A firm that rents out assembly and inspection cells needs an enclosed linear motor axis to carry cameras, grippers and test heads. Its cells are rebuilt for each customer by different crews, run in shifts indoors among dust and loose screws, and are often restarted by people new to them. The axis must therefore survive a clumsy overrun and be greased without dismantling. It always lies flat.

It bolts to the firm's cell beds, which have two rows of four M8 threads at 37 mm pitch, the rows 816 mm apart along the travel. The firm's aluminium load plates have two rows of four M6 holes at 88 mm pitch, the rows 207 mm apart across the travel. Its servo drives give 20 A peak from a bus of up to 560 V and read a 1 Vpp encoder. Their three trailing cables (power, motor sensors, encoder) end in M17 plugs.

The maker builds motion equipment. It has milling, turning, sawing, sheet-metal work, welding, coil winding and potting, and buys in castings, extrusions, mouldings, stampings, grinding, plating, circuit boards and bearings.

| Need | Target or limit |
|---|---|
| Yearly volume | 300 |
| Stroke | 398 mm |
| Force | 320 N continuous, 800 N peak |
| Payload | 15 kg, centre up to 100 mm above the load face |
| Top speed, empty | 5 m/s |
| Repeatability | ±2 µm |
| Overrun with full payload | 1 m/s at full thrust, no damage |
| Screws dropped from above | none reach the magnets |
| Length × width × height | 920 × 350 × 120 mm at most |
| Mass | 28 kg at most |
| Cost to make | about €3,500 |

**Design reasoning**

**What the motor has to move**

I allow 7.9 kg for the moving parts, so the loaded slide is 22.9 kg. At 800 N it accelerates at 800 / 22.9 = 35 m/s², and empty at about 101 m/s². Reaching 5 m/s and stopping again takes 25 / 101 = 0.25 m empty, which fits the stroke. Fully loaded, the stroke allows only √(35 × 0.398) = 3.7 m/s. I take 900 N as the thrust on the structure.

**Iron in the coil, and what it costs**

An ironless coil in a U-shaped track has no magnetic pull and no cogging. But it needs magnets on both sides: 112 where a flat track needs 56. At €3,500 I choose an iron core over one flat row.

Twelve teeth at 16 mm pitch face magnets at 12 mm, three teeth to four magnets. With 56 turns a tooth the motor gives 46.5 N/A, so 6.9 A gives 321 N. At 20 A rms the straight-line figure is 930 N, which leaves room for saturation above 800 N. If the drives' 20 A is the crest of the sine, it is 14.1 A rms and gives 658 N; the coils then need about 79 turns of thinner wire, which lift the peak back-EMF between lines to 268 V. At 5 m/s the back-EMF is 46.5 / 3 × 5 = 78 V a phase, or 190 V peak between lines. The winding's inductance, still to be measured, takes more of the 560 V. The field then alternates at 5 / 0.024 = 208 Hz, so the core is stacked from 118 sheets of 0.5 mm electrical steel.

The price is a pull of about 1,820 N across the 0.8 mm air gap. It rests on four size 15 ball blocks, on two rails 144 mm apart. Pull and weight give (1,820 + 225) / 4 = 511 N a block. Acceleration of the high payload and the coil's offset still leave the worst block under 1 kN, against a rating above 10 kN.

**Getting the load out past the cover**

The load plate's screw rows are 207 mm apart, so the body can stand between them. A bellows on top would close it best. Even folding to a tenth of its length, it needs 410 / 9 = 46 mm at each end. The 744 mm body would grow to 835 mm and cover the bed's screws, whose rows are 816 mm apart.

Instead a fixed cover spans the body, and the carriage reaches round it. Necks 11.5 mm thick pass through a slot along each side to two wings, which carry the load plate 1 mm above the cover. The wings clear the cover by 1.5 mm, or 0.8 if it bows by its full 0.7 mm.

The length adds up as 286 mm of deck, 398 of stroke, 12 of overtravel, 20 of buffers and 28 of end plates: 744 mm. The wings are 304 mm long to hold the outer load screws. At the near end they pass beside the end plate, so they add nothing. An underplate 18 mm thick reaches 46 mm beyond each end for the M8 screws.

**A body that stays straight and light**

Milled from solid, the base would start as a 194 × 50 × 716 mm blank of 18.8 kg, most of which becomes chips. I use a hollow 6063 extrusion. Its underside is milled first, then the rail, magnet and scale seats and both rail shoulders in one set-up. That set-up fixes the base's share of the air gap. The cover is a second extrusion. The underplate is 6061, pocketed 14.5 mm deep to save mass.

The carriage is milled from 6061 plate, with block and coil faces cut together. Taken as 18 mm thick, 200 mm long and spanning 144 mm, its deck sags 1,820 × 144³ / (48 × 69,000 × 97,200) = 0.017 mm under the pull. That is small beside 0.8 mm.

**Moulds and cutting dies only where pieces come by the dozen**

Laminations run to 35,400 a year and are stamped. Tooth insulators, 3,600 a year, are moulded in flame-retardant PA6-GF30, and the polyester phase separators are cut on a steel-rule die. Brackets, lids and end plates are milled, and yokes, shims and thin steel covers are laser-cut, because 300 to 600 a year won't repay casting or stamping dies. Rails, blocks, magnets, windings, read head, buffers, hole caps and connectors are bought.

**Position to two microns, beside strong magnets**

For ±2 µm I choose an optical head over a steel tape of 20 µm pitch. A magnetic scale would sit within 14 mm of the motor's magnets. The tape lies on its own land between track and rail. A shim of 0.2 to 0.8 mm sets the head's 0.8 mm gap. Limit magnets trip switches in the head 2 mm beyond each end of the stroke.

**When somebody overruns it**

The loaded slide at 1 m/s carries 11.5 J, and 900 N pushing through 6 mm of buffer adds 5.4 J: 17 J in all. A 25 × 15 mm polyurethane buffer in each end plate is chosen for 20 J in 6 mm, at an estimated 8 kN. Two M6 tie each end plate to the base, and three M3 tie it to the cover. I estimate 3.2 kN in the middle M3, or 3,200 / 5.03 = 636 MPa, so those screws are class 12.9.

**Cables that don't flex inside**

Fixed connectors would need a cable loop in the body. The 7.2 mm power cable at 7.5 diameters makes a loop 108 mm high, and the cover's top is at 98 mm. So a connector box rides on the carriage's side and takes the three M17 plugs. Its leads cross the slot in a covered channel and are clipped down. A small board with three Hall latches, at the coil's end, also passes on the winding temperature sensors.

**Assembly and service**

The base is dowelled to the underplate and the rails are pressed against their shoulders. The slide goes onto its blocks before any motor magnet is present. The blocks at its reference rib are screwed first, the others after a run from end to end.

The track has two plates of 192 mm and one of 288 mm. With the slide at the far end, both short plates go in clear of the coil. It then rolls over them and frees the long one's seat. End plates, box, cover and hole caps follow. The cover is 0.5 mm short of its room, and a picked shim fills the gap so that the screws don't bow the base.

With the slide parked at an end, the two grease nipples that face it are in reach through 14 mm holes in the end plate, once their rubber caps are pulled out. Once the load plate is off, the cover comes away with six screws.

**Check against the brief**

- Stroke: met, 398 mm plus 6 mm to each buffer.
- Continuous force: to be tested. It needs a load plate of at least 250 × 287 × 12 mm as heat sink, overhanging on the side away from the connector box; I estimate that a bare carriage trips its thermistors at 250 to 285 N.
- Peak force: to be tested for saturation, and missed with 56 turns if the drives' 20 A is a crest value.
- Payload: met, under 1 kN on the worst block in running. An 8 kN blow on a buffer adds about 5.2 kN × 124 / (2 × 190) = 1.7 kN, still far below the rating.
- Speed: to be tested. 5 m/s fits the stroke empty, but not with the full payload.
- Repeatability: to be tested, cold and warm. Each kelvin lengthens the base under the tape by 23 × 0.398 = 9 µm over the stroke, so ±2 µm can hold only while the base's temperature is steady.
- Overrun: to be tested, 17 J against 20 J, and only with the cover screwed on. From the stroke's end, 6 mm earlier, it is 17 + 5.4 = 22 J. That presses the buffer past 6 mm and 8 kN, so the test must include it. At 5 m/s the loaded slide carries 286 J, which no buffer here can take; the drive's position and speed limits must prevent that. They fail if the position is lost or the power cut at speed, so the cell needs a guard that withstands a thrown load and stays locked until the slide stands still.
- Dropped screws: missed. The cover reaches to 1 mm from the body's sides, so no screw falls straight onto the magnets, but one that bounces could enter a side slot, which is 16 mm high. For the same reason the axis isn't for spray or blown grit. The 14 and 25 mm holes in the end plates would let such a screw in too, so rubber caps close them. The 4.5 mm shipping-lock holes still need plugs. Along both slots, brush strips in the seats of the rubber ones must stop it. Whether the bristles fold under the necks at 5 m/s, and with how much drag, has to be tested.
- Dust: to be tested. The slots are open, and air fed in through the base must keep it out; its flow has to be worked out.
- Size: met, 836 × 309.5 × 106 mm with the connector box, against 920 × 350 × 120. The box stands 7 mm above the load face, so load plates must stop short of it.
- Mass: met by estimate. I planned for 23.4 kg; the pieces, with the underplate, add up to about 25.3 kg of the 28 allowed.
- Greasing without dismantling: met, with the caps pulled out by hand and a slim nozzle, which at the far end must reach 44 mm in.
- Bed: met, 37 and 816 mm.
- Load plate: the holes fit, but the box leaves only 6 mm of plate outside the row beside it. Wider plates need the box over 7 mm lower.
- Plugs: M17, with pin layouts still to be matched.
- Cost at 300 a year: not costed; quotes must be added up before release. The single magnet row, the two extrusions, the bought guides and the few dies serve it.

**To do next**

The model that follows has none of these changes yet. All three hold up its release.

1. Ask the firm whether its 20 A is rms or crest, and settle the winding. Get its load plates' outline and its plugs' pin layouts too.
2. Draw the plugs for the shipping-lock holes and the brush strips for the slots, then drop screws on the strips and run the slide through them.
3. Agree the guard with the firm.

design.py (build123d, millimetres) builds the pieces and their assembly, and ends with product, the parts list, where each made piece names the folder of its shop programs. Its other words: bodies: what moves as one, the first standing still; joins: how the copies of a body hold; joints: a tree, each at 0 in the pose drawn; stops: copies that meet at the end of a range; cables: drawn only; order: each copy with the way it comes from, and how far; show: about six seconds of the product at work; stands: false if it is held, hung or bolted down; mounted: what a wall, door or bench holds; in_place: wound, tied or threaded where it sits; carries: the load of its use; yearly: how many are made in a year; spec: the ratings, loads, sizes and flows of such a product; drives: what moves each axis; tools: tool points with their payload; tolerances: datums, sizes and fits that matter, by piece. Part 1 of 2:

FILE: design.py
"""Enclosed iron-core linear motor axis: 398 mm stroke, 320 N continuous, 800 N peak.

The travel runs along Y and the connector side is +X."""
import math

from build123d import *


# ---- Body
BODY_L, BODY_W, BODY_H = 744, 194, 99
STROKE = 398
OVERTRAVEL, LIMIT_GAP = 6, 2  # from each end of the stroke to the buffer, and to where the limit switch trips
FREE_RUN = STROKE + 2 * OVERTRAVEL
SIDE = BODY_W / 2
CLEAR = {2: 2.4, 3: 3.4, 4: 4.5, 5: 5.5, 6: 6.6, 8: 9}  # clearance holes by thread
CBORE = {3: 6.5, 4: 8, 5: 10, 6: 11, 8: 15}
CSK_HEAD, CSK_SUNK = 6.72, 0.1  # ISO 10642 M3
PITCH = {2: 0.4, 3: 0.5, 4: 0.7, 5: 0.8, 6: 1}
LEAD_IN = 0.3
DOWEL_FIT = 0.02  # dowel holes are reamed so much under size in the base, and over size in what comes off it

# ---- Underplate
PLATE_T, FLANGE_L, PLATE_LEDGE, PLATE_R, PLATE_CHAMFER = 18, 46, 15, 3, 0.8
PLATE_L = BODY_L + 2 * FLANGE_L
FLANGE_PITCH, FLANGE_EDGE, FLANGE_CBORE_DEEP = 37, 10, 8.5
MOUNT_X, MOUNT_PITCH, MOUNT_COUNT, MOUNT_CBORE_DEEP, MOUNT_THREAD = 46, 96, 8, 7, 10.5
PLATE_DOWEL, PLATE_DOWEL_L, PLATE_DOWEL_Y, DOWEL_SLOT, DOWEL_PLAY = 6, 16, 3 * MOUNT_PITCH, 2, 0.1
CELL_RIB, CELL_WEB, CELL_RIM, CELL_DEEP, CELL_R = 14, 8, 6, 14.5, 9  # lightening pockets
STUD_Y, STUD_AF, STUD_H, STUD_THREAD, WASHER_T = -BODY_L / 2 - 18, 6, 7, 8, 0.8

# ---- Base profile; heights are above its underside. Base and cover are extruded to EN 12020-2, with 0.7 of bow at most;
# the base's is milled out of its underside, its seats and the two shoulders that set the rails parallel.
END_T = 14
BASE_L = BODY_L - 2 * END_T
WALL_H, WALL_T, WALL_TIP = 50, 5, 3
SLOT_H, SLOT_MOUTH, SLOT_LIP, SLOT_W, SLOT_DEEP = 14, 5, 2, 7.3, 4.5  # T-slot that keeps an ISO 4032 M4 nut from turning
TRACK_SEAT, FLOOR_H, GUTTER_H, RAIL_SEAT, SHOULDER_H = 17.5, 18.5, 22, 25, 28
PLINTH_IN, PLINTH_OUT, TRACK_PLAY, WEB = 60, 83, 0.2, 3.5
CHAMBERS = [(10.5, 30.5, 14), (52, 65.5, 14), (69, 87, 8)]  # from x, to x, up to
DUCT_W, DUCT_H, VENT_D, VENT_Y = 14, 14, 5, 347  # air duct and its two vents
PROFILE_R, CHAMBER_R = 0.5, 2
STRIP_W, STRIP_H, STRIP_PROUD = 3.5, 8, 1

# ---- End plates and cover; heights are above the base's underside
COVER_TOP, COVER_LIP, SLOPE_W, SLOPE_H, END_LIP = 80, 67, 10, 8, 8
COVER_GAP = 0.5  # room to lay the cover in; a shim of 0.2 to 0.8 fills it, so that the screws don't bow the base
COVER_L = BODY_L - 2 * END_LIP - COVER_GAP
COVER_T, COVER_R, COVER_KNEE, PORT_W, PORT_DEEP = 3, 2, 70.5, 7, 6.5
COVER_SIDE, END_LIFT = SIDE - 1, 0.3  # the cover runs clear of the wings, and the end plates hang on their dowels
PORT_X, PORT_H, PORT_THREAD, NOTCH_DEEP = 82, COVER_TOP - 3.5, 9, 3.5
END_SCREW_X, END_SCREW_H, END_CBORE_DEEP, END_THREAD, END_CHAMFER = 73, 15, 6.5, 14.5, 0.8
LEDGE_X, LEDGE_H, LEDGE_R = 85, 73, 3.5  # the rebate's floor rises between the cover's lips
END_DOWEL, END_DOWEL_L, END_DOWEL_H = 4, 12, 9
GREASE_D = 14
OPENING_D, OPENING_X, OPENING_H = 25, 47, 54
HOLE_CAP_RIM, HOLE_CAP_DEEP, HOLE_CAP_GRIP = 2, 6, 0.02  # rubber caps keep loose screws out of the grease holes and the opening
LOCK_X, LOCK_H = 24, 58  # hole for the shipping lock's M4 screw
AIR_H = 9
# A buffer takes 20 J in 6 of its 10 free millimetres, at 8 kN: full thrust from the limit switch, or the loaded carriage
# at 1.3 m/s. The drive's position and speed limits keep it from faster blows.
BUFFER_H, BUFFER_CBORE_DEEP = 57.5, 5.5
BUFFER_D, BUFFER_L, BUFFER_SEAT, BUFFER_NUT, BUFFER_PLAY = 25, 15, 5, 5, 0.4
BULGE_W, BULGE_DEEP = 36, 3  # room for the polyurethane to bulge, open to the rebate; the seat holds only the steel plate
BULGE_RISE = LEDGE_H - BUFFER_H
BUFFER_Y = BASE_L / 2 - BUFFER_L + BUFFER_SEAT
LABEL_W, LABEL_L, LABEL_T, LABEL_X, LABEL_Y = 51, 98, 0.2, 44, 302
RATING_W, RATING_L, RATING_X, RATING_H = 9, 16, 90, 51

# ---- Guides: size 15 profile rails and square blocks to ISO 12090-1
RAIL_X, RAIL_W, RAIL_H, RAIL_L, RAIL_PITCH, RAIL_HOLES, RAIL_THREAD = 72, 15, 15, 700, 60, 12, 11.5
RAIL_CBORE, RAIL_CBORE_DEEP, RAIL_WAIST, GUIDE_PLAY = 7.5, 5.3, 11, 0.03
BLOCK_W, BLOCK_H, BLOCK_LIFT, BLOCK_L, CAP_L, BLOCK_HOLES, BLOCK_THREAD = 34, 28, 4.3, 39.4, 11, 26, 5
BLOCK_Y, NIPPLE_DROP, NIPPLE_THREAD = 95, 8, 4.5
NIPPLE_AT = (0, -BLOCK_L / 2 - CAP_L, BLOCK_H - NIPPLE_DROP)
GREASE_H = RAIL_SEAT + BLOCK_H - NIPPLE_DROP

# ---- Magnet track: north and south poles face up in turn, and each plate's one dowel lets it lie only one way round
MAGNET_PITCH, MAGNET_L, MAGNET_W, MAGNET_T, SKEW = 12, 60, 10, 3.5, 4
YOKE_W, YOKE_T, YOKE_SHORT, YOKE_LONG, YOKE_GAP = 80, 4, 192, 288, 0.3
YOKE_SCREW_X, YOKE_SCREW_PITCH, YOKE_THREAD, YOKE_DOWEL, YOKE_DOWEL_L = 35.5, 48, 9.5, 4, 10
SKIN_W, SKIN_T = 61, 0.2
SCALE_X, SCALE_W, SCALE_L, SCALE_T = 48, 8, 450, 0.2
LIMIT_X, LIMIT_W, LIMIT_L, LIMIT_T = 57, 3, 20, 2  # one lies north up and one south up, for the read head's two limit switches

# ---- Carriage; heights are above its underside, which lies on the blocks
CARRIAGE_L, CARRIAGE_W = 304, 219
UNDERSIDE = PLATE_T + RAIL_SEAT + BLOCK_H
RUN_GAP = 1.5  # beside the cover and the base
WING_OUT, WING_IN, SKIRT_IN = CARRIAGE_W / 2, COVER_SIDE + RUN_GAP, SIDE + RUN_GAP
WING_TOP, WING_DROP, WING_NOTCH, WING_CHAMFER = BODY_H - UNDERSIDE, 7, 30, 0.5
WING_X, LOAD_PITCH, LOAD_THREAD = (WING_IN + WING_OUT) / 2, 88, 12
LOAD_DOWEL, LOAD_DOWEL_DEEP = 5, 8
DECK_T, DECK_X, NECK_T, LOCK_THREAD = 22, 76, 11.5, 8  # all screws from above seat at the necks' level
DECK_L, DECK_R = 2 * BUFFER_Y - FREE_RUN, 6.5  # at the near end the wings outreach the deck, and pass beside the end plate
DECK_END = CARRIAGE_L / 2 - DECK_L
STRIKER_W, STRIKER_L = 25, 10  # a lug under each end of the deck, so that the buffer bears on its whole face
FURROW_W, FURROW_FLOOR = 12, 18  # for the cover's middle rib
CHANNEL_Y, CHANNEL_W, CHANNEL_DEEP, CHANNEL_FROM = 138, 12.5, 10, 18  # cable channel
BAY, BAY_R = (-34, 122, 54, 139.5), 5.5  # the power lead rises into it, so that the Hall module draws out beneath
BOND_HOLE, BOND_TURN = (22, 127), 28  # the carriage's earth screw, in the bay
DUCT_T, DUCT_FROM, DUCT_TO, DUCT_TAB, DUCT_PLAY, DUCT_SCREWS, SMALL_THREAD = 1, 74, 89, 9, 0.5, (77.5, 85), 6.5

# ---- Coil unit; from the middle of the core, heights from the tray's back
# The teeth end flush with the tray's rim, 0.8 over the magnet covers. With 56 turns a tooth the motor gives 46.5 N/A
# at 0.92 ohm a phase; the core's length makes the cogging of its two ends cancel.
COIL_Y = -16.5
TRAY_W, TRAY_L, TRAY_BACK, TRAY_SIDE, TRAY_NEAR, TRAY_FAR, TRAY_R = 79, 223, 2.5, 2.5, 2.5, 5, 5.5
TRAY_END = 116  # sets each Hall latch 120 electrical degrees from the teeth of its phase
TRAY_PLAY, CORNER_R = 0.25, 1
NEST_DEEP, NEST_PLAY, RELIEF_D, RELIEF_IN = 1, 0.1, 6, 2  # the nest in the tray's floor locates the core
TEETH, TOOTH_PITCH, TOOTH_W, TOOTH_H, END_TOOTH_W = 12, 16, 5.6, 16, 3
CORE_L, CORE_BACK, SHEET_T, PUNCH_R = 200, 8.5, 0.5, 0.3
CORE_W, CORE_TOLERANCE, SHEETS = 60, 0.3, 118  # the stack is gauged under the press with its varnish, and gets a sheet more or less
BAR_W, BAR_T, BAR_PITCH, BAR_COUNT, BAR_LIP, BAR_NECK, BAR_PLAY, COIL_SCREW_X = 10, 5, 48, 4, 1.5, 5, 0.3, 18
BAR_HOLE, BAR_HOLE_DEEP = 2, 5  # the earth core is soldered into the last bar's end
SLEEVE_T, SLEEVE_H, SLEEVE_PLAY, STACK_PLAY, SLEEVE_R, DRAFT = 0.9, 15.7, 0.25, 0.6, 0.2, 0.5
INSULATOR_W, INSULATOR_L = 15.5, 64  # its flange
WINDING_T, WINDING_H, WINDING_PLAY = 3.7, 14.5, 0.1  # four nested layers of wire that is 1.0 over its coats
FILM_T, FILM_L = 0.25, 71  # a phase separator stands in the 0.5 between two windings, and before each end tooth
LEAD_Z, POWER_X, POWER_HOLE, SENSOR_HOLE_X, SENSOR_HOLE_Z, SENSOR_D, SENSOR_L = -7.5, -33, 7.5, 21, -9, 2.6, 6
# The sensors and their wires lie in a sleeve that runs on past the live parts; with their own coats it makes reinforced insulation.
SENSOR_X, SHEATH_W, SHEATH_H, SHEATH_T, SHEATH_FROM, SHEATH_TO = 34.2, 4, 4.4, 0.4, 28, 103
BUSH_D, BUSH_L, BUSH_BORE, SENSOR_HOLE = 5, 8, 3.2, 5.1
POWER_D, HALL_D, ENCODER_D, EARTH_D, SENSOR_WIRE_D = 7.2, 4.4, 3.7, 1.6, 0.6
LINK_D, LINK_X, LINK_PITCH, LINK_RISE = 1.5, 34.3, 1.6, 3.2  # the 0.9 winding wire in its PTFE sleeve; each phase has its lane
SHEET_PITCH = (CORE_W - SHEET_T) / (SHEETS - 1)
TRAY_H, TRAY_START = TRAY_BACK + CORE_BACK + TOOTH_H, TRAY_END - TRAY_L
TOOTH_ROOT = -TRAY_BACK - CORE_BACK
WINDING_TOP, WINDING_IN = TOOTH_ROOT - SLEEVE_T, SLEEVE_T + WINDING_PLAY

# ---- Hall module; from the middle of the housing's underside
HALL_X, HALL_W, HALL_L, HALL_H, HALL_DROP = 10, 56, 26, 22, 26.5
BOARD_W, BOARD_L, BOARD_T, BOARD_R, BOARD_SEAT, BOARD_PLAY, BOARD_SCREW_X, BOARD_THREAD = 51, 21, 1, 3, 3.5, 0.3, 22, 6
HALL_ROOM_W, HALL_ROOM_H, HALL_SCREW_X, HALL_SCREW_H, HALL_GRIP = 36, 20.5, 23, 16.5, 7.5
LEAD_SLOT = 7  # open to the rim, so that the sensors' leads drop in with their plug on
PLUG_X, PLUG_W, PLUG_H, PLUG_L, PLUG_PROUD, WINDOW_W, WINDOW_H = -9, 11, 3, 8.5, 3, 14, 8.5
SENSOR_PLUG_Y, SENSOR_PLUG_W, SENSOR_PLUG_L, SENSOR_PLUG_H = -5.5, 6, 3, 6.3
EAR_X, EAR_W, EAR_L, EAR_R = 9, 10, 12.5, 4.5  # carries the clip that holds the cable's jacket next to its plug

# ---- Read head, its bracket and the cable clips
HEAD_W, HEAD_L, HEAD_H, HEAD_GAP, HEAD_HOLES = 13, 35, 10, 0.8, 18
FOOT_T, POST_W, POST_L, POST_HOLES, POST_THREAD, POST_STEP = 4, 12, 28, 14, 12, 2  # the head butts against the step
GROOVE_W, GROOVE_DEEP = POST_W + 0.1, 2.5  # in the carriage; it sets the post in line with the guides
SHIM_W, SHIM_T, HOOK_D = 11.5, 0.5, 3  # picked from 0.2 to 0.8 to set the head's gap; with the head on its spacer and two screws out, it draws out
HEAD_Y = DECK_END + HEAD_L / 2  # flush with the deck's end, where a feeler reaches its gap and its set-up light shows
HEAD_TOP = PLATE_T + FLOOR_H + SCALE_T + HEAD_GAP + HEAD_H - UNDERSIDE
POST_Y, POST_H = (HEAD_L + POST_L) / 2, GROOVE_DEEP - SHIM_T - HEAD_TOP
CLIP_T, CLIP_W, CLIP_REACH, ENCODER_X = 0.8, 8, 4.5, 42.5
POWER_CLIP_Y, POWER_CLIP_REACH, ENCODER_CLIP_YS, SIGNAL_CLIP_REACH = 107, 12, (-15, 95), 7.5
SIGNAL_LANE = CHANNEL_Y + HALL_D / 2 + 0.2
EAR_Z = BOARD_SEAT + PLUG_H / 2 + HALL_D / 2 + CLIP_T

# ---- Connector box; from the middle of the lid's back
BOX_W, BOX_H, BOX_D, BOX_R, BOX_RISE, LID_T, LID_CHAMFER = 88, 62, 40, 1.5, 7, 4, 0.8
BOX_WALL, BOX_BACK, BOX_FOOT, BOX_BOSS, BOX_ROOM_R = 3, 4, 7, 9, 5.5
LID_EDGE, LID_THREAD = 4.5, 7.5
SOCKET_PITCH, SOCKET_Z, SOCKET_HOLE, SOCKET_FLANGE, SOCKET_FLANGE_T, SOCKET_SCREWS = 28, 4.5, 12, 25.75, 2.5, 19.8
SOCKET_D, SOCKET_L, SOCKET_BORE = 17, 17, 14  # M17 x 1 flange receptacle
EARTH_Z, LUG_T, LUG_L, LOCK_WASHER_T = 23, 0.8, 11, 0.4
ARM_L, ARM_H, ARM_SCREWS, ARM_THREAD, ARM_CBORE_DEEP = 20, 50, (14.5, 23.5), 11.5, 5  # box bracket
ARM_W, ARM_X = WING_OUT - SKIRT_IN, (WING_OUT + SKIRT_IN) / 2
BOX_SCREW_Y, BOX_SCREWS = 11, (3, -15)
BOX_X, BOX_Z = WING_OUT + BOX_W / 2, WING_TOP + BOX_RISE - BOX_H / 2


def row(count, pitch):
    """Evenly spaced places about zero."""
    return [(i - (count - 1) / 2) * pitch for i in range(count)]


def both(value):
    return (-value, value)


# ---- Hole patterns
FLANGE_HOLES = [(x, y) for y in both(PLATE_L / 2 - FLANGE_EDGE) for x in row(4, FLANGE_PITCH)]
MOUNT_HOLES = [(x, y) for x in both(MOUNT_X) for y in row(MOUNT_COUNT, MOUNT_PITCH)]
PLATE_DOWELS = [(MOUNT_X, y) for y in both(PLATE_DOWEL_Y)]
CELL_IN, CELL_OUT = MOUNT_X + CELL_RIB / 2, SIDE - CELL_RIM
CELL_COLUMNS = [(0, 2 * MOUNT_X - CELL_RIB), *[(x, CELL_OUT - CELL_IN) for x in both((CELL_IN + CELL_OUT) / 2)]]
CELL_ROWS, CELL_L = row(MOUNT_COUNT - 1, MOUNT_PITCH), MOUNT_PITCH - CELL_WEB
RAIL_SCREWS = [(x, y) for x in both(RAIL_X) for y in row(RAIL_HOLES, RAIL_PITCH)]
# Both short plates lie clear of the carriage at the far end, and the long one with the carriage at the near end.
TRACK_L = 2 * YOKE_SHORT + YOKE_LONG
SHORT_YOKES, LONG_YOKE = [y - YOKE_LONG / 2 for y in row(2, YOKE_SHORT)], (TRACK_L - YOKE_LONG) / 2
YOKE_DOWELS = [(-YOKE_SCREW_X, y) for y in (*SHORT_YOKES, LONG_YOKE)]
END_SCREWS = [(x, END_SCREW_H) for x in both(END_SCREW_X)]
END_DOWELS = [(x, END_DOWEL_H) for x in both(MOUNT_X)]
PORTS = [(x, PORT_H) for x in row(3, PORT_X)]
BLOCKS = [(x, y) for x in both(RAIL_X) for y in both(BLOCK_Y)]
BLOCK_PATTERN = [(x, y) for x in both(BLOCK_HOLES / 2) for y in both(BLOCK_HOLES / 2)]
BLOCK_SCREWS = [(x + u, y + v) for x, y in BLOCKS for u, v in BLOCK_PATTERN]
TRAY_HOLES = [(x, y) for x in both(COIL_SCREW_X) for y in row(BAR_COUNT, BAR_PITCH)]
CORE_SCREWS = [(0, y) for y in row(BAR_COUNT, BAR_PITCH)]
NEST_W, NEST_L = CORE_W + CORE_TOLERANCE + 2 * NEST_PLAY, CORE_L + 2 * NEST_PLAY
NEST_RELIEFS = [(x, y) for x in both(NEST_W / 2 - RELIEF_IN) for y in both(NEST_L / 2 - RELIEF_IN)]
COIL_SCREWS = [(x, COIL_Y + y) for x, y in TRAY_HOLES]
POST_SCREWS = [(SCALE_X, HEAD_Y + POST_Y + y) for y in both(POST_HOLES / 2)]
DECK_SCREWS = [(x, y) for x, y in BLOCK_SCREWS + COIL_SCREWS + POST_SCREWS if abs(x) < DECK_X]
NECK_SCREWS = [(x, y) for x, y in BLOCK_SCREWS if abs(x) > DECK_X]
STRIKERS = [(0, DECK_END + DECK_L / 2 + y) for y in both((DECK_L - STRIKER_L) / 2)]
LOAD_HOLES = [(x, y) for x in both(WING_X) for y in row(4, LOAD_PITCH)]
LOAD_DOWELS = [(-WING_X, y) for y in both(LOAD_PITCH)]
LOCK_HOLE = (-LOCK_X, CARRIAGE_L / 2, PLATE_T + LOCK_H - UNDERSIDE)
DUCT_HOLES = [(x, CHANNEL_Y - DUCT_TAB / 2) for x in DUCT_SCREWS]
RIB_IN, RIB_OUT = -TRAY_W / 2 - TRAY_PLAY, -RAIL_X + BLOCK_W / 2
POWER_CLIP_HOLE = (POWER_X - POWER_CLIP_REACH, POWER_CLIP_Y)
ENCODER_CLIP_HOLES = [(ENCODER_X + SIGNAL_CLIP_REACH, y) for y in ENCODER_CLIP_YS]
HALL_CLIP_HOLE = (EAR_X, SIGNAL_LANE - SIGNAL_CLIP_REACH - COIL_Y - TRAY_END - HALL_L / 2)
HALL_SCREWS = [(HALL_X + x, HALL_SCREW_H - HALL_DROP) for x in both(HALL_SCREW_X)]
LID_HOLES = [(x, z) for x in both(BOX_W / 2 - LID_EDGE) for z in both(BOX_H / 2 - LID_EDGE)]
SOCKETS = [(x, SOCKET_Z) for x in row(3, SOCKET_PITCH)]
SOCKET_PATTERN = [(u, v) for u in both(SOCKET_SCREWS / 2) for v in both(SOCKET_SCREWS / 2)]
SOCKET_HOLES = [(x + u, z + v) for x, z in SOCKETS for u, v in SOCKET_PATTERN]
EARTH_HOLES = [(x, EARTH_Z) for x in both(SOCKET_PITCH / 2)]
PLATE_DOWEL_DEEP, END_DOWEL_DEEP, YOKE_DOWEL_DEEP = PLATE_DOWEL_L / 2, END_DOWEL_L / 2, YOKE_DOWEL_L - YOKE_T


# ---- Outlines, as corners (x, y, radius)
def mirrored(half):
    return half + [(-x, y, r) for x, y, r in reversed(half)]


def box_corners(x0, y0, x1, y1, r=0):
    return [(x0, y0, r), (x1, y0, r), (x1, y1, r), (x0, y1, r)]


def base_outline(stock=0):
    """Section of the base; stock is what the extrusion carries on its underside and seats."""
    r, lip, wall, ledge = PROFILE_R, SIDE - SLOT_LIP, SIDE - WALL_T, WALL_H + STRIP_PROUD - STRIP_H
    mouth, room, track = SLOT_MOUTH / 2, SLOT_W / 2, YOKE_W / 2 + TRACK_PLAY - stock
    side = [(SIDE, -stock, r if stock else 0), (SIDE, SLOT_H - mouth, r), (lip, SLOT_H - mouth, r), (lip, SLOT_H - room, r),
            (lip - SLOT_DEEP, SLOT_H - room, r), (lip - SLOT_DEEP, SLOT_H + room, r), (lip, SLOT_H + room, r),
            (lip, SLOT_H + mouth, r), (SIDE, SLOT_H + mouth, r), (SIDE, WALL_H, r), (SIDE - WALL_TIP, WALL_H, r),
            (SIDE - WALL_TIP, ledge, 0), (wall, ledge, r), (wall, GUTTER_H, CHAMBER_R), (PLINTH_OUT, GUTTER_H, r),
            (PLINTH_OUT, RAIL_SEAT + stock, 0)]
    edge = RAIL_X - RAIL_W / 2 + stock
    shoulder = [(edge, RAIL_SEAT + stock, 0), (edge, SHOULDER_H, 0), (PLINTH_IN, SHOULDER_H, r)]
    floor = [(PLINTH_IN, FLOOR_H + stock, 0), (track, FLOOR_H + stock, 0), (track, TRACK_SEAT + stock, 0)]
    return mirrored(side + shoulder + floor)


def base_chambers():
    pairs = [box_corners(min(s * a, s * b), WEB, max(s * a, s * b), top, CHAMBER_R) for a, b, top in CHAMBERS for s in both(1)]
    return [box_corners(-DUCT_W / 2, WEB, DUCT_W / 2, DUCT_H, CHAMBER_R), *pairs]


def cover_outline():
    """Section of the cover, with a rib for each screw."""
    under, rib, w, r = COVER_TOP - COVER_T, COVER_TOP - PORT_DEEP, PORT_W / 2, CHAMBER_R
    crown, lip = SIDE - SLOPE_W, COVER_SIDE - COVER_T
    eave = COVER_TOP - SLOPE_H * (COVER_SIDE - crown) / SLOPE_W
    return mirrored([(w, rib, r), (w, under, 1), (PORT_X - w, under, 1), (PORT_X - w, rib, r), (crown + COVER_R, rib, r),
                     (lip, COVER_KNEE, r), (lip, COVER_LIP, PROFILE_R), (COVER_SIDE, COVER_LIP, PROFILE_R),
                     (COVER_SIDE, eave, COVER_R), (crown, COVER_TOP, COVER_R)])


END_OUTLINE = mirrored([(SIDE, END_LIFT, 0), (SIDE, COVER_TOP - SLOPE_H, 0), (SIDE - SLOPE_W, COVER_TOP, 0)])
PLATE_OUTLINE = box_corners(-SIDE - PLATE_LEDGE, -PLATE_L / 2, SIDE, PLATE_L / 2, PLATE_R)
BOX_OUTLINE = box_corners(-BOX_W / 2, -BOX_H / 2, BOX_W / 2, BOX_H / 2, BOX_R)
BOX_ROOM = (-BOX_W / 2 + BOX_FOOT, -BOX_H / 2 + BOX_WALL, BOX_W / 2 - BOX_WALL, BOX_H / 2 - BOX_WALL)
TRAY_OUTLINE = box_corners(-TRAY_W / 2, TRAY_START, TRAY_W / 2, TRAY_END, CORNER_R)
HALL_OUTLINE = [*box_corners(-HALL_W / 2, -HALL_L / 2, HALL_W / 2, HALL_L / 2, CORNER_R)[:3],
                (EAR_X + EAR_W / 2, HALL_L / 2, EAR_R), (EAR_X + EAR_W / 2, HALL_L / 2 + EAR_L, CORNER_R),
                (EAR_X - EAR_W / 2, HALL_L / 2 + EAR_L, CORNER_R), (EAR_X - EAR_W / 2, HALL_L / 2, EAR_R), (-HALL_W / 2, HALL_L / 2, CORNER_R)]
TRAY_ROOM = (-TRAY_W / 2 + TRAY_SIDE, TRAY_START + TRAY_NEAR, TRAY_W / 2 - TRAY_SIDE, TRAY_END - TRAY_FAR)
DUCT_OUTLINE = [(DUCT_FROM, CHANNEL_Y - DUCT_TAB, 2), (DUCT_TO, CHANNEL_Y - DUCT_TAB, 2), (DUCT_TO, CHANNEL_Y + DUCT_PLAY, 1),
                (WING_OUT - DUCT_PLAY, CHANNEL_Y + DUCT_PLAY, 1), (WING_OUT - DUCT_PLAY, CHANNEL_Y + CHANNEL_W - DUCT_PLAY, 1),
                (DUCT_FROM, CHANNEL_Y + CHANNEL_W - DUCT_PLAY, 2)]
SHIM_OUTLINE = box_corners(-SHIM_W / 2, -POST_L / 2 - HEAD_L, SHIM_W / 2, POST_L / 2, CORNER_R)
SHIM_HOLES = [*[(0, y, CLEAR[4]) for y in both(POST_HOLES / 2)], (0, -POST_L / 2 - HEAD_L + HOOK_D, HOOK_D)]
COVER_SHIM_OUTLINE = box_corners(SLOPE_W - SIDE, LEDGE_H - PORT_H, SIDE - SLOPE_W, COVER_TOP - PORT_H, CORNER_R)
FILM_OUTLINE = mirrored([(INSULATOR_L / 2, 0, PUNCH_R), (INSULATOR_L / 2, SLEEVE_T, PUNCH_R), (FILM_L / 2, SLEEVE_T, CORNER_R), (FILM_L / 2, SLEEVE_H, CORNER_R)])
# Rooms that open beyond their piece: for the cover's lips in the end plate, and for end plate and head bracket in the carriage.
LIP_ROOMS = [(x - SLOPE_W, COVER_LIP, x + SLOPE_W, COVER_TOP) for x in both(LEDGE_X + SLOPE_W)]
END_ROOM = (-SKIRT_IN, -CARRIAGE_L / 2 - 2 * DECK_R, SKIRT_IN, DECK_END)
HEAD_GROOVE = (SCALE_X - GROOVE_W / 2, DECK_END - GROOVE_W, SCALE_X + GROOVE_W / 2, DECK_END + HEAD_L + POST_L + GROOVE_W)
# Two crossing pockets leave a boss for the lid's screw in each corner of the box.
BOX_POCKETS = [(BOX_ROOM[0], -BOX_H / 2 + BOX_BOSS, BOX_ROOM[2], BOX_H / 2 - BOX_BOSS),
               (-BOX_W / 2 + BOX_BOSS, BOX_ROOM[1], BOX_W / 2 - BOX_BOSS, BOX_ROOM[3])]


def skewed_outline(width, length, r):
    """A magnet plate's outline: its ends follow the skew of the magnets."""
    lean, w, half = width / 2 * math.tan(math.radians(SKEW)), width / 2, length / 2
    return [(-w, -half - lean, r), (w, -half + lean, r), (w, half + lean, r), (-w, half - lean, r)]


def yoke_outline(length):
    return skewed_outline(YOKE_W, length - YOKE_GAP, 1)


def skin_outline(length):
    return skewed_outline(SKIN_W, length - 1, 1)


def yoke_holes(length):
    return [(x, y) for x in both(YOKE_SCREW_X) for y in row(length // YOKE_SCREW_PITCH, YOKE_SCREW_PITCH)]


def lamination_outline():
    """Twelve teeth and two end teeth under a back with four T-slots; the back's edge is at zero."""
    root, tip, end, w = -CORE_BACK, -CORE_BACK - TOOTH_H, CORE_L / 2, TOOTH_W / 2
    neck, room, floor = BAR_NECK / 2, BAR_W / 2 + BAR_PLAY, -BAR_LIP - BAR_T - BAR_PLAY
    corners = [(-end, 0), (-end, tip), (-end + END_TOOTH_W, tip), (-end + END_TOOTH_W, root)]
    for y in row(TEETH, TOOTH_PITCH):
        corners += [(y - w, root), (y - w, tip), (y + w, tip), (y + w, root)]
    corners += [(end - END_TOOTH_W, root), (end - END_TOOTH_W, tip), (end, tip), (end, 0)]
    for y in reversed(row(BAR_COUNT, BAR_PITCH)):
        corners += [(y + neck, 0), (y + neck, -BAR_LIP), (y + room, -BAR_LIP), (y + room, floor),
                    (y - room, floor), (y - room, -BAR_LIP), (y - neck, -BAR_LIP), (y - neck, 0)]
    return [(y, z, PUNCH_R) for y, z in corners]


def rail_outline(play=0):
    """Section of a size 15 rail, with a raceway under each side of its head."""
    w, waist = RAIL_W / 2 + play, RAIL_WAIST / 2 + play
    return mirrored([(w, 0, 0), (w, 3.5, 0), (waist, 5.5, 0), (waist, 8.5, 0), (w, 10.5, 0), (w, RAIL_H - 1.5, 0), (w - 1.5, RAIL_H + play, 0)])


# ---- Features that recur
def outline(corners):
    """A sketch through the corners, each rounded by its radius."""
    with BuildSketch() as sketch:
        with BuildLine():
            Polyline(*[c[:2] for c in corners], close=True)
        make_face()
        for radius in sorted({c[2] for c in corners} - {0}):
            spots = [c[:2] for c in corners if c[2] == radius]
            fillet([v for v in sketch.vertices() if any(math.dist((v.X, v.Y), s) < 1e-6 for s in spots)], radius)
    face = sketch.face()
    return face if face.normal_at().Z > 0 else -face


def drill_depth(thread, depth):
    return depth + 3 * PITCH[thread]


def blind_hole(d, depth, core=None, core_depth=None, lead_in=0):
    """A drilled hole under z = 0, opened to d down to depth, with the drill's point."""
    r, c, deep = d / 2, (core or d) / 2, core_depth or depth
    mouth = [(r + lead_in, 0), (r, -lead_in)] if lead_in else [(r, 0)]
    step = [(r, -depth), (c, -depth)] if core else []
    with BuildPart() as hole:
        with BuildSketch(Plane.XZ):
            Polygon((0, 0), *mouth, *step, (c, -deep), (0, -deep - c / math.tan(math.radians(70))), align=None)
        revolve(axis=Axis.Z)
    return hole.part


def tapped(thread, depth):
    return blind_hole(thread, depth, thread - PITCH[thread], drill_depth(thread, depth))


def reamed(d, depth):
    return blind_hole(d, depth, round(d - 0.2, 1), depth + 1, LEAD_IN)


def facing(origin, normal):
    """The place of a hole or screw whose axis leaves a face along normal."""
    return Location(Plane(origin, z_dir=normal))


UP, DOWN, NEAR, FAR, LEFT, RIGHT = (0, 0, 1), (0, 0, -1), (0, -1, 0), (0, 1, 0), (-1, 0, 0), (1, 0, 0)
ON_FLOOR, HANGING = (Align.CENTER, Align.CENTER, Align.MIN), (Align.CENTER, Align.CENTER, Align.MAX)


# ---- Fixed pieces
def make_underplate():
    with BuildPart() as plate:
        extrude(outline(PLATE_OUTLINE), PLATE_T)
        chamfer(plate.edges().group_by(Axis.Z)[-1], PLATE_CHAMFER)
        with BuildSketch(Plane.XY.offset(PLATE_T)):
            for x, width in CELL_COLUMNS:
                with Locations([(x, y) for y in CELL_ROWS]):
                    RectangleRounded(width, CELL_L, CELL_R)
        extrude(amount=-CELL_DEEP, mode=Mode.SUBTRACT)
        with Locations([(x, y, PLATE_T) for x, y in FLANGE_HOLES]):
            CounterBoreHole(CLEAR[8] / 2, CBORE[8] / 2, FLANGE_CBORE_DEEP)
        with Locations([facing((x, y, 0), DOWN) for x, y in MOUNT_HOLES]):
            CounterBoreHole(CLEAR[6] / 2, CBORE[6] / 2, MOUNT_CBORE_DEEP)
        with Locations((*PLATE_DOWELS[0], PLATE_T)):
            add(blind_hole(PLATE_DOWEL + DOWEL_FIT, PLATE_DOWEL_DEEP + 1, lead_in=LEAD_IN), mode=Mode.SUBTRACT)
        with BuildSketch(Plane.XY.offset(PLATE_T)), Locations(PLATE_DOWELS[1]):
            SlotCenterToCenter(DOWEL_SLOT, PLATE_DOWEL + DOWEL_PLAY, rotation=90)
        extrude(amount=-PLATE_DOWEL_DEEP - 1, mode=Mode.SUBTRACT)
        with Locations((0, STUD_Y, PLATE_T)):
            add(tapped(4, STUD_THREAD + 1.5), mode=Mode.SUBTRACT)
    return plate.part


def make_base():
    with BuildPart() as base:
        with BuildSketch(Plane.XZ):
            add(outline(base_outline()))
            for chamber in base_chambers():
                add(outline(chamber), mode=Mode.SUBTRACT)
        extrude(amount=BASE_L / 2, both=True)
        with Locations([(x, y, RAIL_SEAT) for x, y in RAIL_SCREWS]):
            add(tapped(4, RAIL_THREAD), mode=Mode.SUBTRACT)
        with Locations([(x, y, TRACK_SEAT) for x, y in yoke_holes(TRACK_L)]):
            add(tapped(4, YOKE_THREAD), mode=Mode.SUBTRACT)
        with Locations([(x, y, TRACK_SEAT) for x, y in YOKE_DOWELS]):
            add(blind_hole(YOKE_DOWEL - DOWEL_FIT, YOKE_DOWEL_DEEP + 1, lead_in=LEAD_IN), mode=Mode.SUBTRACT)
        with Locations([(0, y, TRACK_SEAT) for y in both(VENT_Y)]):
            Cylinder(VENT_D / 2, 2 * WEB, align=HANGING, mode=Mode.SUBTRACT)
        with Locations([facing((x, y, 0), DOWN) for x, y in MOUNT_HOLES]):
            add(tapped(6, MOUNT_THREAD), mode=Mode.SUBTRACT)
        with Locations([facing((x, y, 0), DOWN) for x, y in PLATE_DOWELS]):
            add(blind_hole(PLATE_DOWEL - DOWEL_FIT, PLATE_DOWEL_DEEP + 1, lead_in=LEAD_IN), mode=Mode.SUBTRACT)
        for end in both(1):
            with Locations([facing((x, end * BASE_L / 2, z), (0, end, 0)) for x, z in END_SCREWS]):
                add(tapped(6, END_THREAD), mode=Mode.SUBTRACT)
            with Locations([facing((x, end * BASE_L / 2, z), (0, end, 0)) for x, z in END_DOWELS]):
                add(blind_hole(END_DOWEL - DOWEL_FIT, END_DOWEL_DEEP + 1, lead_in=LEAD_IN), mode=Mode.SUBTRACT)
    return base.part


def make_end_plate():
    """Drawn lying: its inner face is z = 0, and y is its height."""
    with BuildPart() as plate:
        extrude(outline(END_OUTLINE), END_T)
        chamfer(plate.edges().group_by(Axis.Z)[-1], END_CHAMFER)
        with BuildSketch():
            add(outline(box_corners(-SIDE, LEDGE_H, SIDE, COVER_TOP)))
            for room in LIP_ROOMS:
                add(outline(box_corners(*room, LEDGE_R)))
        extrude(amount=END_T - END_LIP, mode=Mode.SUBTRACT)
        chamfer(plate.edges().filter_by(Axis.X).group_by(Axis.Y)[-1].sort_by(Axis.Z)[0], LEAD_IN)
        with BuildSketch(Plane.XY.offset(END_T)), Locations([(x, y + END_LIP / 2) for x, y in PORTS]):
            SlotCenterToCenter(END_LIP, CBORE[3], rotation=90)
        extrude(amount=-NOTCH_DEEP, mode=Mode.SUBTRACT)
        with Locations(PORTS):
            Hole(CLEAR[3] / 2)
        with Locations([(x, y, END_T) for x, y in END_SCREWS]):
            CounterBoreHole(CLEAR[6] / 2, CBORE[6] / 2, END_CBORE_DEEP)
        with Locations((0, BUFFER_H, END_T)):
            CounterBoreHole(CLEAR[5] / 2, CBORE[5] / 2, BUFFER_CBORE_DEEP)
        with Locations([(x, GREASE_H) for x in both(RAIL_X)]):
            Hole(GREASE_D / 2)
        with Locations((OPENING_X, OPENING_H)):
            Hole(OPENING_D / 2)
        with Locations((LOCK_X, LOCK_H)):
            Hole(CLEAR[4] / 2)
        with Locations((0, AIR_H)):
            Hole(5 / 2)
        with BuildSketch(), Locations((0, BUFFER_H + BULGE_RISE / 2)):
            SlotCenterToCenter(BULGE_RISE, BULGE_W, rotation=90)
        extrude(amount=BULGE_DEEP, mode=Mode.SUBTRACT)
        with Locations((0, BUFFER_H)):
            Cylinder((BUFFER_D + BUFFER_PLAY) / 2, BUFFER_SEAT, align=ON_FLOOR, mode=Mode.SUBTRACT)
        chamfer(plate.edges(Select.LAST).filter_by(GeomType.CIRCLE).sort_by(Axis.Z)[0], LEAD_IN)
        with Locations(facing((*END_DOWELS[0], 0), DOWN)):
            add(reamed(END_DOWEL + DOWEL_FIT, END_DOWEL_DEEP + 1), mode=Mode.SUBTRACT)
        with BuildSketch(), Locations(END_DOWELS[1]):
            SlotCenterToCenter(DOWEL_SLOT, END_DOWEL + DOWEL_PLAY)
        extrude(amount=END_DOWEL_DEEP + 1, mode=Mode.SUBTRACT)
    return plate.part


def make_cover():
    """The origin is the middle of its top."""
    with BuildPart() as cover:
        with BuildSketch(Plane.XZ), Locations((0, -COVER_TOP)):
            add(outline(cover_outline()))
        extrude(amount=COVER_L / 2, both=True)
        with Locations([facing((x, end * COVER_L / 2, z - COVER_TOP), (0, end, 0)) for x, z in PORTS for end in both(1)]):
            add(tapped(3, PORT_THREAD), mode=Mode.SUBTRACT)
    return cover.part


def make_cover_shim():
    """The origin is at the middle screw; it stands on the far end plate's ledge."""
    with BuildPart() as shim:
        extrude(outline(COVER_SHIM_OUTLINE), COVER_GAP)
        with Locations([(x, 0) for x, _ in PORTS]):
            Hole(CLEAR[3] / 2)
    return shim.part


def make_slot_strip():
    with BuildPart() as strip:
        Box(STRIP_W, BASE_L - 2, STRIP_H, align=ON_FLOOR)
    return strip.part


def make_yoke(length):
    with BuildPart() as yoke:
        extrude(outline(yoke_outline(length)), YOKE_T)
        with Locations(yoke_holes(length)):
            Hole(CLEAR[4] / 2)
        with Locations((-YOKE_SCREW_X, 0)):
            Hole((YOKE_DOWEL + DOWEL_FIT) / 2)
    return yoke.part


def make_short_magnet_yoke():
    return make_yoke(YOKE_SHORT)


def make_long_magnet_yoke():
    return make_yoke(YOKE_LONG)


def make_skin(length):
    with BuildPart() as skin:
        extrude(outline(skin_outline(length)), SKIN_T)
    return skin.part


def make_short_magnet_cover():
    return make_skin(YOKE_SHORT)


def make_long_magnet_cover():
    return make_skin(YOKE_LONG)


# ---- Moving pieces
def make_carriage():
    """The origin is the middle of the face that lies on the blocks."""
    half = [(SKIRT_IN, 0, 0), (SKIRT_IN, -WING_DROP, 0), (WING_OUT, -WING_DROP, 0), (WING_OUT, WING_TOP, 0),
            (WING_IN, WING_TOP, 0), (WING_IN, NECK_T, 0), (DECK_X, NECK_T, 0), (DECK_X, DECK_T, 0),
            (FURROW_W / 2, DECK_T, 0), (FURROW_W / 2, FURROW_FLOOR, 0)]
    with BuildPart() as carriage:
        with BuildSketch(Plane.XZ):
            add(outline(mirrored(half)))
            add(outline(box_corners(RIB_OUT, -WING_DROP, RIB_IN, 0)))  # reference edge for two blocks and the coil
        extrude(amount=CARRIAGE_L / 2, both=True)
        with Locations([(x, 0, NECK_T) for x in both(WING_X)]):
            Box(WING_OUT - WING_IN, WING_NOTCH, WING_TOP, align=ON_FLOOR, mode=Mode.SUBTRACT)
        chamfer(carriage.edges().group_by(Axis.Z)[-1], WING_CHAMFER)
        extrude(outline(box_corners(*END_ROOM, DECK_R)), WING_TOP, both=True, mode=Mode.SUBTRACT)
        with Locations(STRIKERS):
            Box(STRIKER_W, STRIKER_L, WING_DROP, align=HANGING)
        with BuildSketch():
            with Locations((SCALE_X, (HEAD_GROOVE[1] + HEAD_GROOVE[3]) / 2)):
                SlotOverall(HEAD_GROOVE[3] - HEAD_GROOVE[1], GROOVE_W, rotation=90)
        extrude(amount=GROOVE_DEEP, mode=Mode.SUBTRACT)
        with BuildSketch(Plane.XY.offset(CHANNEL_DEEP)):
            SlotCenterPoint((WING_X, CHANNEL_Y + CHANNEL_W / 2), (CHANNEL_FROM + CHANNEL_W / 2, CHANNEL_Y + CHANNEL_W / 2), CHANNEL_W)
        extrude(amount=-CHANNEL_DEEP - WING_DROP, mode=Mode.SUBTRACT)
        extrude(outline(box_corners(*BAY, BAY_R)), CHANNEL_DEEP, mode=Mode.SUBTRACT)
        with Locations([(x, y, DECK_T) for x, y in DECK_SCREWS]):
            CounterBoreHole(CLEAR[4] / 2, CBORE[4] / 2, DECK_T - NECK_T)
        with Locations(NECK_SCREWS):
            Hole(CLEAR[4] / 2)
        with Locations([(x, y, WING_TOP) for x, y in LOAD_HOLES]):
            add(tapped(6, LOAD_THREAD), mode=Mode.SUBTRACT)
        with Locations([(x, y, WING_TOP) for x, y in LOAD_DOWELS]):
            add(reamed(LOAD_DOWEL, LOAD_DOWEL_DEEP), mode=Mode.SUBTRACT)
        with Locations([facing((x, y, 0), DOWN) for x, y in DUCT_HOLES + ENCODER_CLIP_HOLES],
                       facing((*POWER_CLIP_HOLE, -WING_DROP), DOWN), facing((*BOND_HOLE, CHANNEL_DEEP), DOWN)):
            add(tapped(3, SMALL_THREAD), mode=Mode.SUBTRACT)
        with Locations([facing((ARM_X, CARRIAGE_L / 2, z), FAR) for z in ARM_SCREWS]):
            add(tapped(4, ARM_THREAD), mode=Mode.SUBTRACT)
        with Locations(facing(LOCK_HOLE, FAR)):
            add(tapped(4, LOCK_THREAD), mode=Mode.SUBTRACT)
    return carriage.part


def make_lamination():
    with BuildPart() as sheet:
        with BuildSketch(Plane.YZ):
            add(outline(lamination_outline()))
        extrude(amount=SHEET_T)
    return sheet.part


def make_core_bar():
    with BuildPart() as bar:
        Box(CORE_W, BAR_W, BAR_T, align=HANGING)
        with Locations([(x, 0) for x in both(COIL_SCREW_X)]):
            Hole(4 / 2)
        Hole(3 / 2)
        with Locations([facing((end * CORE_W / 2, 0, -BAR_T / 2), (end, 0, 0)) for end in both(1)]):
            add(blind_hole(BAR_HOLE, BAR_HOLE_DEEP), mode=Mode.SUBTRACT)
    return bar.part


def sleeve_section(grow):
    """The tooth's section at the insulator's flange, grown all round."""
    with BuildSketch() as section:
        RectangleRounded(CORE_W + 2 * (STACK_PLAY + grow), TOOTH_W + 2 * (SLEEVE_PLAY + grow), SLEEVE_R + grow)
    return section.face()


def make_tooth_insulator():
    """The origin is the middle of the flange's back; the sleeve rises from it."""
    with BuildPart() as sleeve:
        with BuildSketch():
            RectangleRounded(INSULATOR_L, INSULATOR_W, CORNER_R)
        extrude(amount=SLEEVE_T)
        extrude(sleeve_section(SLEEVE_T), SLEEVE_H, taper=DRAFT)
        fillet(sleeve.faces().filter_by(Plane.XY).sort_by(Axis.Z)[1].inner_wires()[0].edges(), SLEEVE_T / 3)
        extrude(sleeve_section(0), SLEEVE_H, taper=DRAFT, mode=Mode.SUBTRACT)
    return sleeve.part


def make_phase_separator():
    """Drawn lying: its tongue, at y = 0, stands between two insulators' flanges."""
    with BuildPart() as film:
        extrude(outline(FILM_OUTLINE), FILM_T)
    return film.part


def make_coil_tray():
    with BuildPart() as tray:
        extrude(outline(TRAY_OUTLINE), -TRAY_H)
        with BuildSketch(Plane.XY.offset(-TRAY_BACK - NEST_DEEP)):
            add(outline(box_corners(*TRAY_ROOM, TRAY_R)))
        extrude(amount=-TRAY_H, mode=Mode.SUBTRACT)
        with BuildSketch(Plane.XY.offset(-TRAY_BACK)):
            Rectangle(NEST_W, NEST_L)
            with Locations(NEST_RELIEFS):
                Circle(RELIEF_D / 2)
        extrude(amount=-NEST_DEEP, mode=Mode.SUBTRACT)
        chamfer(tray.faces().sort_by(Axis.Z)[0].inner_wires()[0].edges(), LEAD_IN)
        with Locations(TRAY_HOLES):
            Hole(CLEAR[4] / 2)
        with Locations(CORE_SCREWS):
            CounterSinkHole(CLEAR[3] / 2, CSK_HEAD / 2 + CSK_SUNK, counter_sink_angle=90)
        for x, z, d in [(POWER_X, LEAD_Z, POWER_HOLE), (SENSOR_HOLE_X, SENSOR_HOLE_Z, SENSOR_HOLE), *[(x, z, 3) for x, z in HALL_SCREWS]]:
            with Locations(facing((x, TRAY_END, z), FAR)):
                Cylinder(d / 2, TRAY_FAR + TRAY_R, align=HANGING, mode=Mode.SUBTRACT)
    return tray.part


def make_hall_housing():
    with BuildPart() as housing:
        extrude(outline(HALL_OUTLINE), HALL_H)
        extrude(outline(box_corners(-HALL_W / 2, HALL_L / 2, HALL_W / 2, HALL_L / 2 + EAR_L)), EAR_Z, mode=Mode.SUBTRACT)
        for width, depth in ((BOARD_W + 2 * BOARD_PLAY, BOARD_SEAT), (HALL_ROOM_W, HALL_ROOM_H)):
            with BuildSketch():
                RectangleRounded(width, BOARD_L + 2 * BOARD_PLAY, BOARD_R + BOARD_PLAY)
            extrude(amount=depth, mode=Mode.SUBTRACT)
        chamfer(housing.faces().sort_by(Axis.Z)[0].inner_wires()[0].edges(), LEAD_IN)
        with Locations((PLUG_X, HALL_L / 2)):
            Box(WINDOW_W, HALL_L / 2, WINDOW_H, align=ON_FLOOR, mode=Mode.SUBTRACT)
        with Locations((SENSOR_HOLE_X - HALL_X, -HALL_L / 2)):
            Box(LEAD_SLOT, HALL_L / 2, HALL_ROOM_H, align=ON_FLOOR, mode=Mode.SUBTRACT)
        with Locations([facing((x, 0, BOARD_SEAT), DOWN) for x in both(BOARD_SCREW_X)]):
            add(tapped(2, BOARD_THREAD), mode=Mode.SUBTRACT)
        with Locations(facing((*HALL_CLIP_HOLE, EAR_Z), DOWN)):
            add(tapped(3, SMALL_THREAD), mode=Mode.SUBTRACT)
        with Locations([facing((x, HALL_L / 2, HALL_SCREW_H), FAR) for x in both(HALL_SCREW_X)]):
            CounterBoreHole(CLEAR[3] / 2, CBORE[3] / 2, HALL_L - HALL_GRIP)
    return housing.part


def make_hall_board():
    with BuildPart() as board:
        with BuildSketch():
            RectangleRounded(BOARD_W, BOARD_L, BOARD_R)
        extrude(amount=BOARD_T)
        with Locations([(x, 0) for x in both(BOARD_SCREW_X)]):
            Hole(CLEAR[2] / 2)
    return board.part


def make_head_bracket():
    """The origin is over the middle of the read head, on the foot's underside."""
    with BuildPart() as bracket:
        Box(POST_W, HEAD_L, FOOT_T, align=ON_FLOOR)
        with Locations((0, POST_Y, POST_H)):
            Box(POST_W, POST_L, POST_H + POST_STEP, align=HANGING)
        chamfer(bracket.edges().group_by(Axis.Z)[-1], LEAD_IN)
        with Locations([(0, y) for y in both(HEAD_HOLES / 2)]):
            Hole(CLEAR[3] / 2)
        with Locations([(0, POST_Y + y, POST_H) for y in both(POST_HOLES / 2)]):
            add(tapped(4, POST_THREAD), mode=Mode.SUBTRACT)
    return bracket.part


def make_head_shim():
    """Its tail reaches the deck's end, and has a hole for a hook."""
    with BuildPart() as shim:
        extrude(outline(SHIM_OUTLINE), SHIM_T)
        for x, y, d in SHIM_HOLES:
            with Locations((x, y)):
                Hole(d / 2)
    return shim.part


def make_duct_cover():
    """The origin is at its first screw."""
    with BuildPart() as plate:
        with BuildSketch(), Locations((-DUCT_HOLES[0][0], -DUCT_HOLES[0][1])):
            add(outline(DUCT_OUTLINE))
            with Locations(DUCT_HOLES):
                Circle(CLEAR[3] / 2, mode=Mode.SUBTRACT)
        extrude(amount=DUCT_T)
    return plate.part


def make_box_bracket():
    """The origin is on the face that meets the wing's end, level with the carriage's underside."""
    with BuildPart() as arm:
        with Locations((0, ARM_L / 2, WING_TOP)):
            Box(ARM_W, ARM_L, ARM_H, align=HANGING)
        with Locations([facing((0, ARM_L, z), FAR) for z in ARM_SCREWS]):
            Hole(CLEAR[4] / 2)
        with Locations([facing((-ARM_W / 2, BOX_SCREW_Y, z), LEFT) for z in BOX_SCREWS]):
            CounterBoreHole(CLEAR[4] / 2, CBORE[4] / 2, ARM_CBORE_DEEP)
    return arm.part

def make_connector_box():
    """Drawn lying, open side up: its rim is z = 0, and y is its height."""
    with BuildPart() as box:
        extrude(outline(BOX_OUTLINE), -BOX_D)
        for pocket in BOX_POCKETS:
            extrude(outline(box_corners(*pocket, BOX_ROOM_R)), BOX_BACK - BOX_D, mode=Mode.SUBTRACT)
        with Locations((-BOX_W / 2, CHANNEL_DEEP / 2 - BOX_Z)):
            Box(3 * BOX_FOOT, CHANNEL_DEEP, CHANNEL_W, align=HANGING, mode=Mode.SUBTRACT)
        with Locations(LID_HOLES):
            add(tapped(3, LID_THREAD), mode=Mode.SUBTRACT)
        with Locations([facing((-BOX_W / 2, z - BOX_Z, CHANNEL_Y - CARRIAGE_L / 2 - BOX_SCREW_Y), LEFT) for z in BOX_SCREWS]):
            Cylinder(4 / 2, 2 * BOX_FOOT, align=HANGING, mode=Mode.SUBTRACT)
    return box.part


def make_box_lid():
    with BuildPart() as lid:
        extrude(outline(BOX_OUTLINE), LID_T)
        chamfer(lid.edges().group_by(Axis.Z)[-1], LID_CHAMFER)
        with Locations([(x, y, LID_T) for x, y in SOCKETS]):
            CounterSinkHole(SOCKET_HOLE / 2, SOCKET_HOLE / 2 + LEAD_IN, counter_sink_angle=90)
        for places, d in ((LID_HOLES, CLEAR[3]), (SOCKET_HOLES + EARTH_HOLES, 3)):
            with Locations(places):
                Hole(d / 2)
    return lid.part


# ---- Bought pieces
def make_rail():
    with BuildPart() as rail:
        with BuildSketch(Plane.XZ):
            add(outline(rail_outline()))
        extrude(amount=RAIL_L / 2, both=True)
        with Locations([(0, y, RAIL_H) for y in row(RAIL_HOLES, RAIL_PITCH)]):
            CounterBoreHole(CLEAR[4] / 2, RAIL_CBORE / 2, RAIL_CBORE_DEEP)
    return rail.part


def make_guide_block():
    """Steel body between two end caps, which hold the ball returns and wipers. The balls aren't drawn"""
    with BuildPart() as block:
        with BuildSketch(Plane.XZ):
            add(outline(box_corners(-BLOCK_W / 2 + 0.5, BLOCK_LIFT, BLOCK_W / 2 - 0.5, BLOCK_H - 0.5, 2)))
        extrude(amount=BLOCK_L / 2 + CAP_L, both=True)
        with BuildSketch(Plane.XZ):
            add(outline(box_corners(-BLOCK_W / 2, BLOCK_LIFT, BLOCK_W / 2, BLOCK_H, 0.5)))
        extrude(amount=BLOCK_L / 2, both=True)
        with BuildSketch(Plane.XZ):
            add(outline(rail_outline(GUIDE_PLAY)))
        extrude(amount=BLOCK_L, both=True, mode=Mode.SUBTRACT)
        with Locations([(x, y, BLOCK_H) for x, y in BLOCK_PATTERN]):
            add(tapped(4, BLOCK_THREAD), mode=Mode.SUBTRACT)
        with Locations(facing(NIPPLE_AT, NEAR)):
            add(tapped(4, NIPPLE_THREAD + 1.5), mode=Mode.SUBTRACT)
    return block.part


def make_grease_nipple():
    with BuildPart() as nipple:
        Cylinder(4 / 2, NIPPLE_THREAD, align=HANGING)
        with BuildSketch():
            RegularPolygon(3, 6, major_radius=False)
        extrude(amount=2)
        Cylinder(1.6, 4, align=ON_FLOOR)
        with Locations((0, 0, 4.5)):
            Sphere(2.2)
    return nipple.part


def make_flat(width, length, thickness, r=0):
    """Magnets, tape and labels."""
    with BuildPart() as flat:
        extrude(outline(box_corners(-width / 2, -length / 2, width / 2, length / 2, r)), thickness)
    return flat.part


def make_winding():
    """Four layers of fourteen turns that cross at its ends, bonded to width between jaws; drawn as one ring"""
    with BuildPart() as winding:
        extrude(sleeve_section(WINDING_IN + WINDING_T), -WINDING_H)
        extrude(sleeve_section(WINDING_IN), -WINDING_H, mode=Mode.SUBTRACT)
        chamfer(winding.faces().sort_by(Axis.Z)[-1].inner_wires()[0].edges(), LEAD_IN)
    return winding.part


def make_potting():
    """Poured under vacuum, with the core screwed down and the other holes plugged.
    The resin that buries the leads above the windings isn't drawn"""
    with BuildPart() as resin:
        with BuildSketch(Plane.XY.offset(WINDING_TOP)):
            add(outline(box_corners(*TRAY_ROOM, TRAY_R)))
        extrude(amount=-TRAY_H - WINDING_TOP)
        with BuildSketch(Plane.XY.offset(WINDING_TOP)):
            with Locations([(0, y) for y in row(TEETH, TOOTH_PITCH)]):
                add(sleeve_section(WINDING_IN + WINDING_T))
        extrude(amount=-WINDING_H, mode=Mode.SUBTRACT)
        with BuildSketch(Plane.XY.offset(WINDING_TOP)):
            with Locations([(0, y) for y in row(TEETH, TOOTH_PITCH)]):
                add(sleeve_section(SLEEVE_T))
            with Locations([(0, y) for y in both((CORE_L - END_TOOTH_W) / 2)]):
                Rectangle(CORE_W, END_TOOTH_W)
        extrude(amount=-TRAY_H, mode=Mode.SUBTRACT)
        with Locations([(0, y, WINDING_TOP) for y in row(TEETH + 1, TOOTH_PITCH)]):
            Box(FILM_L, FILM_T, SLEEVE_H - SLEEVE_T, align=HANGING, mode=Mode.SUBTRACT)
    return resin.part


def make_sensor_sleeve():
    """It lies flat on the windings; drawn square"""
    with BuildPart() as sheath:
        with BuildSketch(Plane.XZ), Locations((0, SHEATH_H / 2)):
            RectangleRounded(SHEATH_W, SHEATH_H, 1.5 * SHEATH_T)
            RectangleRounded(SHEATH_W - 2 * SHEATH_T, SHEATH_H - 2 * SHEATH_T, SHEATH_T / 2, mode=Mode.SUBTRACT)
        extrude(amount=SHEATH_FROM - SHEATH_TO)
    return sheath.part


def make_lead_bush():
    with BuildPart() as bush:
        Cylinder(BUSH_D / 2, BUSH_L, align=ON_FLOOR)
        Hole(BUSH_BORE / 2)
    return bush.part


def make_read_head():
    with BuildPart() as head:
        Box(HEAD_W, HEAD_L, HEAD_H, align=HANGING)
        chamfer(head.edges().filter_by(Axis.Z), 1)
        with Locations([(0, y) for y in both(HEAD_HOLES / 2)]):
            add(tapped(3, 5), mode=Mode.SUBTRACT)
    return head.part


def make_buffer():
    with BuildPart() as buffer:
        Cylinder(BUFFER_D / 2, BUFFER_L, align=HANGING)
        fillet(buffer.edges().sort_by(Axis.Z)[0], 1.5)
        Cylinder(5 / 2, BUFFER_NUT, align=HANGING, mode=Mode.SUBTRACT)
    return buffer.part


def make_hole_cap(d):
    """Drawn as squeezed into its hole: a rib grips the wall, and the rim stands out to pull it by."""
    with BuildPart() as cap:
        Cylinder(d / 2 + HOLE_CAP_RIM, HOLE_CAP_RIM, align=ON_FLOOR)
        Cylinder(d / 2 - 0.2, HOLE_CAP_DEEP, align=HANGING)
        with Locations((0, 0, -HOLE_CAP_DEEP / 2)):
            Cylinder((d + HOLE_CAP_GRIP) / 2, 1)
        Cylinder(d / 2 - 2, HOLE_CAP_DEEP, align=HANGING, mode=Mode.SUBTRACT)
    return cap.part


def make_cable_clip(d, drop, reach):
    """A P-clip: the origin is at its screw, and the cable runs along y, drop below the tab's back."""
    with BuildPart() as clip:
        with Locations((-reach / 2 + CLIP_REACH / 2, 0, 0)):
            Box(reach + CLIP_REACH, CLIP_W, CLIP_T, align=HANGING)
        with Locations(facing((-reach, 0, -drop), FAR)):
            Cylinder(d / 2 + CLIP_T, CLIP_W)
            Cylinder(d / 2, CLIP_W, mode=Mode.SUBTRACT)
        Hole(CLEAR[3] / 2)
    return clip.part


def make_connector():
    """Shell of an M17 receptacle; the origin is the middle of the flange's back."""
    with BuildPart() as shell:
        with BuildSketch():
            RectangleRounded(SOCKET_FLANGE, SOCKET_FLANGE, 3)
        extrude(amount=SOCKET_FLANGE_T)
        Cylinder(SOCKET_D / 2 - 0.7, SOCKET_L, align=ON_FLOOR)
        with Locations((0, 0, SOCKET_L / 2)):
            Cylinder(SOCKET_D / 2, SOCKET_L / 2 - 1.5, align=ON_FLOOR)
        Cylinder(SOCKET_HOLE / 2 - 0.1, LID_T, align=HANGING)
        with Locations((0, 0, SOCKET_FLANGE_T)):
            Cylinder(SOCKET_BORE / 2, SOCKET_L, align=ON_FLOOR, mode=Mode.SUBTRACT)
        Hole(SOCKET_HOLE / 2 - 1)
        with Locations(SOCKET_PATTERN):
            Hole(3.2 / 2)
    return shell.part
